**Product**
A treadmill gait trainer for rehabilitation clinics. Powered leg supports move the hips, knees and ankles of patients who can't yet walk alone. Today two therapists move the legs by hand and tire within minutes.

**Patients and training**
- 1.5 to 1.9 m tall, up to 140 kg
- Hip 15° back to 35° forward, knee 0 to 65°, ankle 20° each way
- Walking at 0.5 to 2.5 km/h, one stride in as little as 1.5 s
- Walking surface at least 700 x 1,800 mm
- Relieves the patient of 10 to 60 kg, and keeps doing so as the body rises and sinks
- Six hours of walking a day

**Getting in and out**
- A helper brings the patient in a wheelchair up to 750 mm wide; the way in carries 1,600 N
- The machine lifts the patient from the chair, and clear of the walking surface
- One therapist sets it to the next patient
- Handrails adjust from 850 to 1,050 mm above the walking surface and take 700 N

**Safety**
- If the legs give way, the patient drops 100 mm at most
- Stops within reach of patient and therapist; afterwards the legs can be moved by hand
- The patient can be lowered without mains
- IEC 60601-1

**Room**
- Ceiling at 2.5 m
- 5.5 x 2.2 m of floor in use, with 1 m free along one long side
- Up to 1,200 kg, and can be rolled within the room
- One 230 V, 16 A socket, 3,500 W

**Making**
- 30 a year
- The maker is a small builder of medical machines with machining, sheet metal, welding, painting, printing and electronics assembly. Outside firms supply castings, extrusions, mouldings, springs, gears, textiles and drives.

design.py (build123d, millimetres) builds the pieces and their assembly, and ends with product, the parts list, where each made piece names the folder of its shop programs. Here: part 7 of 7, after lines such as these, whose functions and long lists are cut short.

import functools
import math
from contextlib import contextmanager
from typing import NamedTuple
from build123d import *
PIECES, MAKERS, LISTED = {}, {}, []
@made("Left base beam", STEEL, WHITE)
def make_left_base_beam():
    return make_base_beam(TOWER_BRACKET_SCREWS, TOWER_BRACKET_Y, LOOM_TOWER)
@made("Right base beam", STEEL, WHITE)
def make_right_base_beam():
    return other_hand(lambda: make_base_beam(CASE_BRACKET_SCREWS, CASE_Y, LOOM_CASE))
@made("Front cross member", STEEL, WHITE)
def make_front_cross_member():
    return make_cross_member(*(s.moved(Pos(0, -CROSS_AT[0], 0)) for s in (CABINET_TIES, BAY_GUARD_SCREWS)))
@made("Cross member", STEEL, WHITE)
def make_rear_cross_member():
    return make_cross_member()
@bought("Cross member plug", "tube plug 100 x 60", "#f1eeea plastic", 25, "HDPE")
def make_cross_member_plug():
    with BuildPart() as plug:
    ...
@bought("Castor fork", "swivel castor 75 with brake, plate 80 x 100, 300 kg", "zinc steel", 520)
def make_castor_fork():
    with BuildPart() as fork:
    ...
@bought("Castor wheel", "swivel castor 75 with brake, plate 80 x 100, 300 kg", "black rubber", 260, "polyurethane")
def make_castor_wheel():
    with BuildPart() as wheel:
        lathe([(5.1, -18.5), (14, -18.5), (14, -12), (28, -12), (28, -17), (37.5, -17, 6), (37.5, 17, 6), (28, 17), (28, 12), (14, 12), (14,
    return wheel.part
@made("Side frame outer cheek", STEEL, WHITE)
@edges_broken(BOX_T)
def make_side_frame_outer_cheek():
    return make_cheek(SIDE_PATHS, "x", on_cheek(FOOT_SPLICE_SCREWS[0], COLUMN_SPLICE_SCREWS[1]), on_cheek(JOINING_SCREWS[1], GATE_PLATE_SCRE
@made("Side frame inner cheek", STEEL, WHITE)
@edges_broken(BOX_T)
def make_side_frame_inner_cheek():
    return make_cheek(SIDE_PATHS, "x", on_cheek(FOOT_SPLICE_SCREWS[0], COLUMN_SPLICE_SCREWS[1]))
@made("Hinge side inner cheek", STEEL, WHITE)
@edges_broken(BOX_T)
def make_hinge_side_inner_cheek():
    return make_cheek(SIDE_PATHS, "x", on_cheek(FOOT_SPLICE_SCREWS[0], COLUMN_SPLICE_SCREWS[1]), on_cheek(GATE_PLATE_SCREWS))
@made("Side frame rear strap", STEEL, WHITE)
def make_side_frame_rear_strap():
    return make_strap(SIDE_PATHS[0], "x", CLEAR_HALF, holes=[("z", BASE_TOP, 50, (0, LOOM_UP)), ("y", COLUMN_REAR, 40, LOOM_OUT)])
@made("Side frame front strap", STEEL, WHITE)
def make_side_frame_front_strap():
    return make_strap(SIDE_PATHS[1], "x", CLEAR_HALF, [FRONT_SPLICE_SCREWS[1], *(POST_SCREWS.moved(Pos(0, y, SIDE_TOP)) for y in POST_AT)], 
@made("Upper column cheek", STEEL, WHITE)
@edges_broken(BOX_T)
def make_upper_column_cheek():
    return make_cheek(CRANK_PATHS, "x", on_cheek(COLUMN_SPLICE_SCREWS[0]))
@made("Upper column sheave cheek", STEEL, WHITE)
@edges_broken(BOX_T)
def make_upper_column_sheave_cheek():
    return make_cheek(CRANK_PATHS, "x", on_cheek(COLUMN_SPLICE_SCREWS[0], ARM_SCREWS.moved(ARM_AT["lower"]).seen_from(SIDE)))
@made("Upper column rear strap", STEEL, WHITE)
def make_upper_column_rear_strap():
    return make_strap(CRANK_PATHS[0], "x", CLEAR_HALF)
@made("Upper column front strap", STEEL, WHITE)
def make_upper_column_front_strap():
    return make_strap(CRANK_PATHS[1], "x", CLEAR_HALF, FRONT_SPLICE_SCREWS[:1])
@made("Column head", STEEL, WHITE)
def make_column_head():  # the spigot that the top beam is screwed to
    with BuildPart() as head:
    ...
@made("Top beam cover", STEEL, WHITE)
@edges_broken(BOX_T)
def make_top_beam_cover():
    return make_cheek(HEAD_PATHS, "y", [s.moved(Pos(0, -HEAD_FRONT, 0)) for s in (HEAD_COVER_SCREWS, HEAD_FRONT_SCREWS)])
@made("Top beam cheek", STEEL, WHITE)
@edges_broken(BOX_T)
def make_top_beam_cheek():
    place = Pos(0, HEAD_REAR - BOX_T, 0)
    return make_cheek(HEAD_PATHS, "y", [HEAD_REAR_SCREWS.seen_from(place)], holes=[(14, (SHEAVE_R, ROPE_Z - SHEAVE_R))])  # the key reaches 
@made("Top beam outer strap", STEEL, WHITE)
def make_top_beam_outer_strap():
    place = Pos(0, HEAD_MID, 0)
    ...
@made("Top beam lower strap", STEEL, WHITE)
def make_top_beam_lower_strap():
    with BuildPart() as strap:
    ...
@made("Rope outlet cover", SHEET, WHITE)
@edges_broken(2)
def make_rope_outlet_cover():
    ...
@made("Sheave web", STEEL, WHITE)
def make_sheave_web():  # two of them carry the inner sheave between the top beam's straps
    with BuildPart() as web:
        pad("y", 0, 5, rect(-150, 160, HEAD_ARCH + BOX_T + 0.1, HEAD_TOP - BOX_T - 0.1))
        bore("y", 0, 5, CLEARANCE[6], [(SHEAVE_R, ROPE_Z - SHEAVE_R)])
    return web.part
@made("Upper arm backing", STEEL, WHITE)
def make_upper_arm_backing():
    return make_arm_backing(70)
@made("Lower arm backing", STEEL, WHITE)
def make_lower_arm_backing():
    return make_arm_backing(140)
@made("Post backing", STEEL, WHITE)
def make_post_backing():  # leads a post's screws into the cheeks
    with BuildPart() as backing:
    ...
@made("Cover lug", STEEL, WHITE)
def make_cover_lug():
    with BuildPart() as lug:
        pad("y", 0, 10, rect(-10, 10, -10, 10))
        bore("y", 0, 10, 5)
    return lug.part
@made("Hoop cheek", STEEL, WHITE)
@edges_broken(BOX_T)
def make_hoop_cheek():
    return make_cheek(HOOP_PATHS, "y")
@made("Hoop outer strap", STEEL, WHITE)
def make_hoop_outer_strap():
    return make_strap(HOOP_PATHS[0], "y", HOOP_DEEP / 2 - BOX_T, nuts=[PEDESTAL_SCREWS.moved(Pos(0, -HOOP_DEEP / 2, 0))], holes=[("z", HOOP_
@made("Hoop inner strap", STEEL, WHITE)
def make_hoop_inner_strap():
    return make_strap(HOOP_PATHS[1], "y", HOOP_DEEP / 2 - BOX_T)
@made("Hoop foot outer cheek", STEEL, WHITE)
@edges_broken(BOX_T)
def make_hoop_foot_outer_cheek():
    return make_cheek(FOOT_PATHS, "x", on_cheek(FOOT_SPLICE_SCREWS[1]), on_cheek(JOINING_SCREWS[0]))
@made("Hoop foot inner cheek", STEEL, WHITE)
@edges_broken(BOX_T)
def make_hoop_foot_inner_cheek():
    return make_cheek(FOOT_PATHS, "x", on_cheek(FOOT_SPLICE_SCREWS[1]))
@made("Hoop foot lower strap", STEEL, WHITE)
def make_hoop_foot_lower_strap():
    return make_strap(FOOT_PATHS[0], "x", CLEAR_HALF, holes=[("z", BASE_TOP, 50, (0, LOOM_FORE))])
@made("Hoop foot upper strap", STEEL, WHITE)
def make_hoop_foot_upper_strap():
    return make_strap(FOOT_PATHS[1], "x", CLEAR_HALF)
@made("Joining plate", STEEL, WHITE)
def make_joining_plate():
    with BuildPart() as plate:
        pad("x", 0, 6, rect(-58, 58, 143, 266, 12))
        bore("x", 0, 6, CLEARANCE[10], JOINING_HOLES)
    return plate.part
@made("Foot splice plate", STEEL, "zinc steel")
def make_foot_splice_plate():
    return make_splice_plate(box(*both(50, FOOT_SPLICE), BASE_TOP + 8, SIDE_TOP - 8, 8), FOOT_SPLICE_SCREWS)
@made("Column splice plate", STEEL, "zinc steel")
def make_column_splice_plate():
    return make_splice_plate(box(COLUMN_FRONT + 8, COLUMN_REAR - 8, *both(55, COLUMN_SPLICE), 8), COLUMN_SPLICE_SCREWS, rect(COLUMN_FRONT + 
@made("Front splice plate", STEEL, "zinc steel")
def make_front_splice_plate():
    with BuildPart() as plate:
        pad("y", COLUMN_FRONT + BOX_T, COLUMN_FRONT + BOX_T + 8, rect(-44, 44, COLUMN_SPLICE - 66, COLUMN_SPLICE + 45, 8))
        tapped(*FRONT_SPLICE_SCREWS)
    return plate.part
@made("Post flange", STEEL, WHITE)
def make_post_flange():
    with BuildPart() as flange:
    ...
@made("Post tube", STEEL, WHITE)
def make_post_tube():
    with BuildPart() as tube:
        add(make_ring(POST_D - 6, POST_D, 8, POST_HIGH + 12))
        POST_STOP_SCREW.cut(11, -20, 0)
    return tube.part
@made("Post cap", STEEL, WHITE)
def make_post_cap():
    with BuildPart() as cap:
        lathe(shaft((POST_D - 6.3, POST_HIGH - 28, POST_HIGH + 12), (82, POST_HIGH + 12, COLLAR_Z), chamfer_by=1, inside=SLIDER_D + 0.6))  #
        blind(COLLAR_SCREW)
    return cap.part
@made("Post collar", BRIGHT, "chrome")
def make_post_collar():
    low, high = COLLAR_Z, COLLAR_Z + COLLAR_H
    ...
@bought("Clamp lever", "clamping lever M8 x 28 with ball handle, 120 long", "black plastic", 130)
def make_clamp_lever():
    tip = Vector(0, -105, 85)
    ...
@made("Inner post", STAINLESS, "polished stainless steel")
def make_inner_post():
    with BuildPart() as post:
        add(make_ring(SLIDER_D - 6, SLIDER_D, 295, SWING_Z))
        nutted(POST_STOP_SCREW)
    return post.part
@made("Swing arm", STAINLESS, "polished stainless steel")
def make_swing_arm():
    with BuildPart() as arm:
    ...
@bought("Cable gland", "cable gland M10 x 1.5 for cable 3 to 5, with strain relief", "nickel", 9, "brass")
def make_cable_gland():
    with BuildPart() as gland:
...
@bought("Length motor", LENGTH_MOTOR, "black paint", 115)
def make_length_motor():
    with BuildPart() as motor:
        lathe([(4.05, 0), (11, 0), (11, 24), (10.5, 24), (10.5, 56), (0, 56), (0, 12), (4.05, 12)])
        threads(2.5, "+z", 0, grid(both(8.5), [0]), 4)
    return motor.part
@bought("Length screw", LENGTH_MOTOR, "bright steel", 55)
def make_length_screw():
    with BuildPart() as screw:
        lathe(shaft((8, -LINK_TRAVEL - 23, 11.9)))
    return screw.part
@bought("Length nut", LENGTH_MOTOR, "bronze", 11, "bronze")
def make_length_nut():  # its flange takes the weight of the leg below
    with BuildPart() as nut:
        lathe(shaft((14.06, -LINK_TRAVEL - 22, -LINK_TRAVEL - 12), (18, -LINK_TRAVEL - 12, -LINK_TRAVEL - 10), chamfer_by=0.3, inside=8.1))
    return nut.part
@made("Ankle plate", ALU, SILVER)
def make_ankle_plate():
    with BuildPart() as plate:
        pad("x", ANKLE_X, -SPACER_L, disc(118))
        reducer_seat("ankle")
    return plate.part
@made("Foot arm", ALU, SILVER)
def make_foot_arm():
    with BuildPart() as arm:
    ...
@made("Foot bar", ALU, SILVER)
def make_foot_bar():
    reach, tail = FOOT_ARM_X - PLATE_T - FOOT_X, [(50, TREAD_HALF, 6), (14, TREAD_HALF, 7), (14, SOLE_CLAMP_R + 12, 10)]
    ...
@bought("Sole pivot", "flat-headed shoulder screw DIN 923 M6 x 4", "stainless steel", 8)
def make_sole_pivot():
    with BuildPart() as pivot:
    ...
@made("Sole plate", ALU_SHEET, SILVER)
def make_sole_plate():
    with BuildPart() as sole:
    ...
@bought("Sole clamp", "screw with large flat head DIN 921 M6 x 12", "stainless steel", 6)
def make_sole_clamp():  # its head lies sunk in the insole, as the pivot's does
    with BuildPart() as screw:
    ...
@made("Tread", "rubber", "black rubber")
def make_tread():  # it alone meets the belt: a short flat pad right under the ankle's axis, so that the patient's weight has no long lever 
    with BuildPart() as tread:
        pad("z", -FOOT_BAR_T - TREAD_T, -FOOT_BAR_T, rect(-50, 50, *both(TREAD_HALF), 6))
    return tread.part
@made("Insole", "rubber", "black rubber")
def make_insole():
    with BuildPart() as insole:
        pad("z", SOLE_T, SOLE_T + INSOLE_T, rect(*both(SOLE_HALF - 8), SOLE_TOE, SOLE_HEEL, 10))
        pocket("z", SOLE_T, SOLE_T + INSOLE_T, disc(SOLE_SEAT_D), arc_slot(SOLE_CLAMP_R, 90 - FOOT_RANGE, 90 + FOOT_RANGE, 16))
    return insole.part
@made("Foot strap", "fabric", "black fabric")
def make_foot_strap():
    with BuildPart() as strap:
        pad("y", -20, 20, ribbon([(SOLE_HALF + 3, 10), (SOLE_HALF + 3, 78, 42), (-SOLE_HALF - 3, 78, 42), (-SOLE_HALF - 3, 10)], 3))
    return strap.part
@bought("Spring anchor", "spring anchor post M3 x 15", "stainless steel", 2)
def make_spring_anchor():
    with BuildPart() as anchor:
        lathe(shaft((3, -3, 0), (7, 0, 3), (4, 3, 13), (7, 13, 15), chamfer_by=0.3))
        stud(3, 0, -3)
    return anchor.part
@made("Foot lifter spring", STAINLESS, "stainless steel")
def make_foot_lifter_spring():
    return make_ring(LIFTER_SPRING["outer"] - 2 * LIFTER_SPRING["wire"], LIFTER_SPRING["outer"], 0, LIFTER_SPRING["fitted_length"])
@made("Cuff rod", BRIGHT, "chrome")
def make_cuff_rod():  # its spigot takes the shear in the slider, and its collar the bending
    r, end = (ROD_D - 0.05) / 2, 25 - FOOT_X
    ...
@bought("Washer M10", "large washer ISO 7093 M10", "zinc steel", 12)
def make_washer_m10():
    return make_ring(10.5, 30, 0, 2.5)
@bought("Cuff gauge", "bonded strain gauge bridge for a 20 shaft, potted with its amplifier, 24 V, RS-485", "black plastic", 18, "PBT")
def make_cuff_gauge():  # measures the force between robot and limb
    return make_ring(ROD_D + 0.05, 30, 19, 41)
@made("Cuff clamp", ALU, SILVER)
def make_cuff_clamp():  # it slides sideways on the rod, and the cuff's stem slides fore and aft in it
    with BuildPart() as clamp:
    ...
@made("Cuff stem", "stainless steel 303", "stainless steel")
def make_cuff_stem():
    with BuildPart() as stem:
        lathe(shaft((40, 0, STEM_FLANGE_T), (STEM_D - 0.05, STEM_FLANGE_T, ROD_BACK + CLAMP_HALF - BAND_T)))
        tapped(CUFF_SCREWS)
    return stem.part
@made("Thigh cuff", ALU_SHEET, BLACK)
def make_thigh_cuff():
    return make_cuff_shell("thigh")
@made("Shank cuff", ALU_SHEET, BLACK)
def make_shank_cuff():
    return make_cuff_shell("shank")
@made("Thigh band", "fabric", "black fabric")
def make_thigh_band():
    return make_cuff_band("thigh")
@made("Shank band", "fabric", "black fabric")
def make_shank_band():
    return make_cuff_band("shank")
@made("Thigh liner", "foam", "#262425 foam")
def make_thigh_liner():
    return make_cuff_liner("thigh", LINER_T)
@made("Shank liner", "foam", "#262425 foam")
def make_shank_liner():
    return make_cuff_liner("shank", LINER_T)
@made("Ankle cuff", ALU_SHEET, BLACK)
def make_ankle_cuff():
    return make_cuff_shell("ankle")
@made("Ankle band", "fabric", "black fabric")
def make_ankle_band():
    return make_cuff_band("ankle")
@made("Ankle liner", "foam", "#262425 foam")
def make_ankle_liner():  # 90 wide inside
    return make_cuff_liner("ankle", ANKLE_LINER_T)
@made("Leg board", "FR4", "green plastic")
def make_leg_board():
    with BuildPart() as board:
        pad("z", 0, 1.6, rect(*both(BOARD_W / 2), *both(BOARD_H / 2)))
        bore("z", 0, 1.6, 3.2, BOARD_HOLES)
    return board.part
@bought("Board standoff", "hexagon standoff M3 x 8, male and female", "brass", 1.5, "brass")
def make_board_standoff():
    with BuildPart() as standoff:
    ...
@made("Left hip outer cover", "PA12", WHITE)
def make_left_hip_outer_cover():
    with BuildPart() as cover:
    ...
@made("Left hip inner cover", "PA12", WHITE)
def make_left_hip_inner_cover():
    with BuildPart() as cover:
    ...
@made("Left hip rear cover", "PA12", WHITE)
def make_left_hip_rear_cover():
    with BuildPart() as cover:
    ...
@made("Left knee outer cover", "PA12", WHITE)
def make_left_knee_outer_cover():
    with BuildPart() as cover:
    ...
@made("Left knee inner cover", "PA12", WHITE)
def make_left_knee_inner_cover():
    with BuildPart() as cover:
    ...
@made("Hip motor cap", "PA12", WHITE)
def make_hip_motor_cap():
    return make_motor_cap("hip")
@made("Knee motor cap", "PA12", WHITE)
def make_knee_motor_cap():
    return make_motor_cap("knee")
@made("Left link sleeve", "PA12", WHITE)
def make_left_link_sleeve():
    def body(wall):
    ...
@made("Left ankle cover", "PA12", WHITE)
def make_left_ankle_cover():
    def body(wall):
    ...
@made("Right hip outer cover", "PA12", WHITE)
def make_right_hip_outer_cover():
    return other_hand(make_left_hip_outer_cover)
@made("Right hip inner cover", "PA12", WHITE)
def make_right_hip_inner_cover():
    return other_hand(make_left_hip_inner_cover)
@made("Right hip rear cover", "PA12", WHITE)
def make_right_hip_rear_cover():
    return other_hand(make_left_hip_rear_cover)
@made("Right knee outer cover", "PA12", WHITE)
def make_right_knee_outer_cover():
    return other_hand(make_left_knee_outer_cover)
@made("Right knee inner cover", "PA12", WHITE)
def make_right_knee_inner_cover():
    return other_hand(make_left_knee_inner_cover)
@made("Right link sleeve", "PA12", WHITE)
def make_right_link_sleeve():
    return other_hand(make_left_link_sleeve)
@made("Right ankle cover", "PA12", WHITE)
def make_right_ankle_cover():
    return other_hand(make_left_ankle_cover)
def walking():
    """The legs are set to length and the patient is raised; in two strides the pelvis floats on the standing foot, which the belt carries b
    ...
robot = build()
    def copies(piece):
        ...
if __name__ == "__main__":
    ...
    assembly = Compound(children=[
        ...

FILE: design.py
        *copies("Hoop foot inner cheek"),  # Hoop foot inner cheek
        *copies("Hoop foot lower strap"),  # Hoop foot lower strap
        *copies("Hoop foot upper strap"),  # Hoop foot upper strap
        *copies("Hoop foot outer cheek"),  # Hoop foot outer cheek
        *copies("Foot splice plate"),  # Foot splice plate
        *copies("Button screw M10x20"),  # Button screw M10x20
        *copies("Side frame inner cheek"),  # Side frame inner cheek
        *copies("Side frame rear strap"),  # Side frame rear strap
        *copies("Side frame front strap"),  # Side frame front strap
        *copies("Post backing"),  # Post backing
        *copies("Side frame outer cheek"),  # Side frame outer cheek
        *copies("Joining plate"),  # Joining plate
        *copies("Column splice plate"),  # Column splice plate
        *copies("Front splice plate"),  # Front splice plate
        *copies("Button screw M5x12"),  # Button screw M5x12
        *copies("Upper column cheek"),  # Upper column cheek
        *copies("Upper column rear strap"),  # Upper column rear strap
        *copies("Upper column front strap"),  # Upper column front strap
        *copies("Upper column sheave cheek"),  # Upper column sheave cheek
        *copies("Lower arm backing"),  # Lower arm backing
        *copies("Column head"),  # Column head
        *copies("Hinge side inner cheek"),  # Hinge side inner cheek
        *copies("Top beam cheek"),  # Top beam cheek
        *copies("Top beam outer strap"),  # Top beam outer strap
        *copies("Top beam lower strap"),  # Top beam lower strap
        *copies("Upper arm backing"),  # Upper arm backing
        *copies("Sheave web"),  # Sheave web
        *copies("Cover lug"),  # Cover lug
        *copies("Sheave axle"),  # Sheave axle
        *copies("Sheave"),  # Sheave
        *copies("Sheave shim"),  # Sheave shim
        *copies("Sheave bearing inner ring"),  # Sheave bearing inner ring
        *copies("Sheave bearing outer ring"),  # Sheave bearing outer ring
        *copies("Button screw M6x12"),  # Button screw M6x12
        *copies("Rope outlet cover"),  # Rope outlet cover
        *copies("Top beam cover"),  # Top beam cover
        *copies("Tower bracket"),  # Tower bracket
        *copies("Cap screw M10x20"),  # Cap screw M10x20
        *copies("Tower floor"),  # Tower floor
        *copies("Tower upright"),  # Tower upright
        *copies("Stack shelf"),  # Stack shelf
        *copies("Tower head"),  # Tower head
        *copies("Tower skirt"),  # Tower skirt
        *copies("Cap screw M6x12"),  # Cap screw M6x12
        *copies("Fairlead"),  # Fairlead
        *copies("Slack switch"),  # Slack switch
        *copies("Cap screw M4x18"),  # Cap screw M4x18
        *copies("Stack guide"),  # Stack guide
        *copies("Stack buffer"),  # Stack buffer
        *copies("Weight plate"),  # Weight plate
        *copies("Selector rod"),  # Selector rod
        *copies("Top weight"),  # Top weight
        *copies("Selector pin"),  # Selector pin
        *copies("Catch buffer"),  # Catch buffer
        *copies("Stack stop"),  # Stack stop
        *copies("Set screw M6x16"),  # Set screw M6x16
        *copies("Cap screw M8x25"),  # Cap screw M8x25
        *copies("Winch motor"),  # Winch motor
        *copies("Winch shaft"),  # Winch shaft
        *copies("Drum"),  # Drum
        *copies("Drum bush"),  # Drum bush
        *copies("Take-up spring case"),  # Take-up spring case
        *copies("Take-up spring arbor"),  # Take-up spring arbor
        *copies("Drum flange"),  # Drum flange
        *copies("Drum driver"),  # Drum driver
        *copies("Washer M10"),  # Washer M10
        *copies("Trip rod"),  # Trip rod
        *copies("Band spacer"),  # Band spacer
        *copies("Cap screw M6x30"),  # Cap screw M6x30
        *copies("Tower band"),  # Tower band
        *copies("Band cheek"),  # Band cheek
        *copies("Tower inner cover"),  # Tower inner cover
        *copies("Tower outer cover"),  # Tower outer cover
        *copies("Window frame"),  # Window frame
        *copies("Tower door"),  # Tower door
        *copies("Door pull"),  # Door pull
        *copies("Short rope"),  # Short rope
        *copies("Clamp link"),  # Clamp link
        *copies("Rope clamp"),  # Rope clamp
        *copies("Clamp release"),  # Clamp release
        *copies("Case bracket"),  # Case bracket
        *copies("Case floor"),  # Case floor
        *copies("Case upright"),  # Case upright
        *copies("Case head"),  # Case head
        *copies("Rescue battery"),  # Rescue battery
        *copies("Case band"),  # Case band
        *copies("Case cover"),  # Case cover
        *copies("Upper sheave arm"),  # Upper sheave arm
        *copies("Cap screw M6x20"),  # Cap screw M6x20
        *copies("Fork cheek"),  # Fork cheek
        *copies("Rope guard"),  # Rope guard
        *copies("Fork block"),  # Fork block
        *copies("Cap screw M5x14"),  # Cap screw M5x14
        *copies("Cap screw M10x65"),  # Cap screw M10x65
        *copies("Lower sheave arm"),  # Lower sheave arm
        *copies("Treadmill motor"),  # Treadmill motor
        *copies("Treadmill motor shaft"),  # Treadmill motor shaft
        *copies("Flywheel"),  # Flywheel
        *copies("Treadmill drive"),  # Treadmill drive
        *copies("Deck mount"),  # Deck mount
        *copies("Deck"),  # Deck
        *copies("Deck face"),  # Deck face
        *copies("Running belt"),  # Running belt
        *copies("Roller tube"),  # Roller tube
        *copies("Roller end"),  # Roller end
        *copies("Roller axle"),  # Roller axle
        *copies("Roller bearing inner ring"),  # Roller bearing inner ring
        *copies("Roller bearing outer ring"),  # Roller bearing outer ring
        *copies("Roller spacer"),  # Roller spacer
        *copies("Roller pulley"),  # Roller pulley
        *copies("Cap screw M5x20"),  # Cap screw M5x20
        *copies("Ribbed belt"),  # Ribbed belt
        *copies("Axle block"),  # Axle block
        *copies("Cap screw M8x70"),  # Cap screw M8x70
        *copies("Bay front"),  # Bay front
        *copies("Cap screw M4x14"),  # Cap screw M4x14
        *copies("Bay guard"),  # Bay guard
        *copies("Side strip"),  # Side strip
        *copies("Button screw M8x50"),  # Button screw M8x50
        *copies("Cap screw M4x20"),  # Cap screw M4x20
        *copies("Hood"),  # Hood
        *copies("Turn disc"),  # Turn disc
        *copies("Rear plate"),  # Rear plate
        *copies("Belt guard"),  # Belt guard
        *copies("Ramp"),  # Ramp
        *copies("Ramp rib"),  # Ramp rib
        *copies("Ramp hinge leaf"),  # Ramp hinge leaf
        *copies("Hinge plate"),  # Hinge plate
        *copies("Lower hinge lug"),  # Lower hinge lug
        *copies("Bush 20"),  # Bush 20
        *copies("Upper hinge lug"),  # Upper hinge lug
        *copies("Gate hinge stile"),  # Gate hinge stile
        *copies("Gate pivot plate"),  # Gate pivot plate
        *copies("Gate rail"),  # Gate rail
        *copies("Gate inner stile"),  # Gate inner stile
        *copies("Gate latch stile"),  # Gate latch stile
        *copies("Strike plate"),  # Strike plate
        *copies("Switch boss"),  # Switch boss
        *copies("Gate switch"),  # Gate switch
        *copies("Set screw M6x6"),  # Set screw M6x6
        *copies("Gate head face"),  # Gate head face
        *copies("Gate head"),  # Gate head
        *copies("Gate panel"),  # Gate panel
        *copies("Gate side panel"),  # Gate side panel
        *copies("Hinge pin"),  # Hinge pin
        *copies("Gate stop post"),  # Gate stop post
        *copies("Cap screw M10x45"),  # Cap screw M10x45
        *copies("Latch keeper"),  # Latch keeper
        *copies("Latch plate"),  # Latch plate
        *copies("Grommet 9"),  # Grommet 9
        *copies("Rescue switch"),  # Rescue switch
        *copies("Pendant"),  # Pendant
        *copies("Gate stop"),  # Gate stop
        *copies("Latch body"),  # Latch body
        *copies("Latch pin"),  # Latch pin
        *copies("Cage front plate"),  # Cage front plate
        *copies("Rail bar"),  # Rail bar
        *copies("Depth rail"),  # Depth rail
        *copies("Rail block 30"),  # Rail block 30
        *copies("Saddle"),  # Saddle
        *copies("Cage side plate"),  # Cage side plate
        *copies("Front plate"),  # Front plate
        *copies("Carriage cheek"),  # Carriage cheek
        *copies("Nut crossbar"),  # Nut crossbar
        *copies("Depth nut"),  # Depth nut
        *copies("Dowel 8x30"),  # Dowel 8x30
        *copies("Cage rear plate"),  # Cage rear plate
        *copies("Crank housing"),  # Crank housing
        *copies("Bush 12"),  # Bush 12
        *copies("Depth screw"),  # Depth screw
        *copies("Crank"),  # Crank
        *copies("Jack housing"),  # Jack housing
        *copies("Jack shaft"),  # Jack shaft
        *copies("Jack screw"),  # Jack screw
        *copies("Jack nut"),  # Jack nut
        *copies("Jack pulley"),  # Jack pulley
        *copies("Lift belt"),  # Lift belt
        *copies("Shaft bracket"),  # Shaft bracket
        *copies("Height handwheel"),  # Height handwheel
        *copies("Lift motor bracket"),  # Lift motor bracket
        *copies("Lift motor plate"),  # Lift motor plate
        *copies("Lift motor"),  # Lift motor
        *copies("Lift motor shaft"),  # Lift motor shaft
        *copies("Lift motor pulley"),  # Lift motor pulley
        *copies("Lift belt guard"),  # Lift belt guard
        *copies("Height rail"),  # Height rail
        *copies("Rail block 20"),  # Rail block 20
        *copies("Slider tongue"),  # Slider tongue
        *copies("Driven slider"),  # Driven slider
        *copies("Cap screw M6x100"),  # Cap screw M6x100
        *copies("Cap screw M5x45"),  # Cap screw M5x45
        *copies("Spring rod"),  # Spring rod
        *copies("Float spring"),  # Float spring
        *copies("Free slider"),  # Free slider
        *copies("Pelvic plate"),  # Pelvic plate
        *copies("Spring bridge"),  # Spring bridge
        *copies("Width screw"),  # Width screw
        *copies("Width nut"),  # Width nut
        *copies("Width screw block"),  # Width screw block
        *copies("Width handwheel"),  # Width handwheel
        *copies("Pelvic pad post"),  # Pelvic pad post
        *copies("Back pad post"),  # Back pad post
        *copies("Cap screw M5x50"),  # Cap screw M5x50
        *copies("Width rail"),  # Width rail
        *copies("Rod washer"),  # Rod washer
        *copies("Rail block 15"),  # Rail block 15
        *copies("Left leg coupling"),  # Left leg coupling
        *copies("Left hip plate"),  # Left hip plate
        *copies("Conduit grip"),  # Conduit grip
        *copies("Board standoff"),  # Board standoff
        *copies("Leg board"),  # Leg board
        *copies("Cap screw M3x8"),  # Cap screw M3x8
        *copies("Hip reducer housing"),  # Hip reducer housing
        *copies("Hip reducer output"),  # Hip reducer output
        *copies("Hip reducer input"),  # Hip reducer input
        *copies("Input pulley"),  # Input pulley
        *copies("Cap screw M3x12"),  # Cap screw M3x12
        *copies("Joint stop"),  # Joint stop
        *copies("Dowel 5x28"),  # Dowel 5x28
        *copies("Stop pad"),  # Stop pad
        *copies("Junction block"),  # Junction block
        *copies("Proximity switch"),  # Proximity switch
        *copies("Joint spacer"),  # Joint spacer
        *copies("Hip drive arm"),  # Hip drive arm
        *copies("Hip motor"),  # Hip motor
        *copies("Hip motor shaft"),  # Hip motor shaft
        *copies("Motor nut plate"),  # Motor nut plate
        *copies("Hip motor pulley"),  # Hip motor pulley
        *copies("Hip belt"),  # Hip belt
        *copies("Joint hub"),  # Joint hub
        *copies("Sensor shaft"),  # Sensor shaft
        *copies("Encoder"),  # Encoder
        *copies("Encoder hub"),  # Encoder hub
        *copies("Link plate"),  # Link plate
        *copies("Link rail"),  # Link rail
        *copies("Link block"),  # Link block
        *copies("Stop block"),  # Stop block
        *copies("Length motor bracket"),  # Length motor bracket
        *copies("Length motor"),  # Length motor
        *copies("Length screw"),  # Length screw
        *copies("Cap screw M2.5x10"),  # Cap screw M2.5x10
        *copies("Left thigh slider"),  # Left thigh slider
        *copies("Length nut block"),  # Length nut block
        *copies("Length nut"),  # Length nut
        *copies("Left link sleeve"),  # Left link sleeve
        *copies("Knee reducer housing"),  # Knee reducer housing
        *copies("Knee reducer output"),  # Knee reducer output
        *copies("Knee reducer input"),  # Knee reducer input
        *copies("Knee drive arm"),  # Knee drive arm
        *copies("Knee motor"),  # Knee motor
        *copies("Knee motor shaft"),  # Knee motor shaft
        *copies("Knee motor pulley"),  # Knee motor pulley
        *copies("Knee belt"),  # Knee belt
        *copies("Left shank slider"),  # Left shank slider
        *copies("Ankle motor"),  # Ankle motor
        *copies("Ankle motor shaft"),  # Ankle motor shaft
        *copies("Ankle nut plate"),  # Ankle nut plate
        *copies("Small motor pulley"),  # Small motor pulley
        *copies("Ankle belt"),  # Ankle belt
        *copies("Ankle plate"),  # Ankle plate
        *copies("Ankle reducer housing"),  # Ankle reducer housing
        *copies("Ankle reducer output"),  # Ankle reducer output
        *copies("Ankle reducer input"),  # Ankle reducer input
        *copies("Ankle input pulley"),  # Ankle input pulley
        *copies("Foot arm"),  # Foot arm
        *copies("Foot bar"),  # Foot bar
        *copies("Tread"),  # Tread
        *copies("Sole plate"),  # Sole plate
        *copies("Insole"),  # Insole
        *copies("Foot strap"),  # Foot strap
        *copies("Spring anchor"),  # Spring anchor
        *copies("Sole pivot"),  # Sole pivot
        *copies("Sole clamp"),  # Sole clamp
        *copies("Knee cord grip"),  # Knee cord grip
        *copies("Left knee inner cover"),  # Left knee inner cover
        *copies("Hip cord grip"),  # Hip cord grip
        *copies("Left hip inner cover"),  # Left hip inner cover
        *copies("Cuff rod"),  # Cuff rod
        *copies("Cuff gauge"),  # Cuff gauge
        *copies("Cuff stem"),  # Cuff stem
        *copies("Thigh cuff"),  # Thigh cuff
        *copies("Countersunk screw M5x12"),  # Countersunk screw M5x12
        *copies("Thigh liner"),  # Thigh liner
        *copies("Thigh band"),  # Thigh band
        *copies("Cuff clamp"),  # Cuff clamp
        *copies("Shank cuff"),  # Shank cuff
        *copies("Shank liner"),  # Shank liner
        *copies("Shank band"),  # Shank band
        *copies("Ankle cuff"),  # Ankle cuff
        *copies("Ankle liner"),  # Ankle liner
        *copies("Ankle band"),  # Ankle band
        *copies("Foot lifter spring"),  # Foot lifter spring
        *copies("Left ankle cover"),  # Left ankle cover
        *copies("Left knee outer cover"),  # Left knee outer cover
        *copies("Knee motor cap"),  # Knee motor cap
        *copies("Left hip outer cover"),  # Left hip outer cover
        *copies("Hip motor cap"),  # Hip motor cap
        *copies("Left hip rear cover"),  # Left hip rear cover
        *copies("Right leg coupling"),  # Right leg coupling
        *copies("Right hip plate"),  # Right hip plate
        *copies("Right thigh slider"),  # Right thigh slider
        *copies("Right link sleeve"),  # Right link sleeve
        *copies("Right shank slider"),  # Right shank slider
        *copies("Right knee inner cover"),  # Right knee inner cover
        *copies("Right hip inner cover"),  # Right hip inner cover
        *copies("Right ankle cover"),  # Right ankle cover
        *copies("Right knee outer cover"),  # Right knee outer cover
        *copies("Right hip outer cover"),  # Right hip outer cover
        *copies("Right hip rear cover"),  # Right hip rear cover
        *copies("Pelvic pad plate"),  # Pelvic pad plate
        *copies("Pelvic cushion"),  # Pelvic cushion
        *copies("Pelvic strap"),  # Pelvic strap
        *copies("Strap bar"),  # Strap bar
        *copies("Back pad plate"),  # Back pad plate
        *copies("Back cushion"),  # Back cushion
        *copies("Chest strap"),  # Chest strap
        *copies("Post flange"),  # Post flange
        *copies("Post tube"),  # Post tube
        *copies("Post cap"),  # Post cap
        *copies("Cable gland"),  # Cable gland
        *copies("Post collar"),  # Post collar
        *copies("Clamp lever"),  # Clamp lever
        *copies("Handrail"),  # Handrail
        *copies("Handrail block"),  # Handrail block
        *copies("Stop box"),  # Stop box
        *copies("Stop box lid"),  # Stop box lid
        *copies("Stop button"),  # Stop button
        *copies("Handrail stub"),  # Handrail stub
        *copies("Inner post"),  # Inner post
        *copies("Swing arm"),  # Swing arm
        *copies("Handrail plug"),  # Handrail plug
        *copies("Pedestal foot"),  # Pedestal foot
        *copies("Pedestal cheek"),  # Pedestal cheek
        *copies("Pedestal top"),  # Pedestal top
        *copies("Pole socket"),  # Pole socket
        *copies("Pole"),  # Pole
        *copies("Monitor arm"),  # Monitor arm
        *copies("Pole cap"),  # Pole cap
        *copies("Monitor knuckle"),  # Monitor knuckle
        *copies("Monitor plate"),  # Monitor plate
        *copies("Monitor"),  # Monitor
        *copies("Spreader bar"),  # Spreader bar
        *copies("Yoke"),  # Yoke
        *copies("Rope socket"),  # Rope socket
        *copies("Rope stop"),  # Rope stop
        *copies("Harness strap"),  # Harness strap
        *copies("Snap hook"),  # Snap hook
        *copies("Buckle"),  # Buckle
        *copies("Clip tab"),  # Clip tab
    ])

    product = {
        "name": "Treadmill gait trainer with powered hip, knee and ankle", "yearly": 30,
        "pieces": {name: PIECES[name] for name in robot.places}, "bodies": robot.bodies, "joins": robot.joins, "joints": robot.joints, "stops": robot.stops,
        "couples": robot.couples, "drives": robot.drives, "tools": robot.tools, "springs": robot.springs, "cables": robot.cables, "order": robot.steps, "show": walking(),
        "carries": [{"on": ["Deck-1"], "newtons": 1400}, {"on": ["Handrail-1"], "newtons": 700}, {"on": ["Ramp-1"], "newtons": 1600}],
        "tolerances": {"together": [["Carriage cheek", "Saddle"], ["Foot arm", "Foot bar"]]},  # each set is numbered after reaming, and stays together
        "spec": {"grams": 950000, "volts": 230, "watts": 3500},
    }
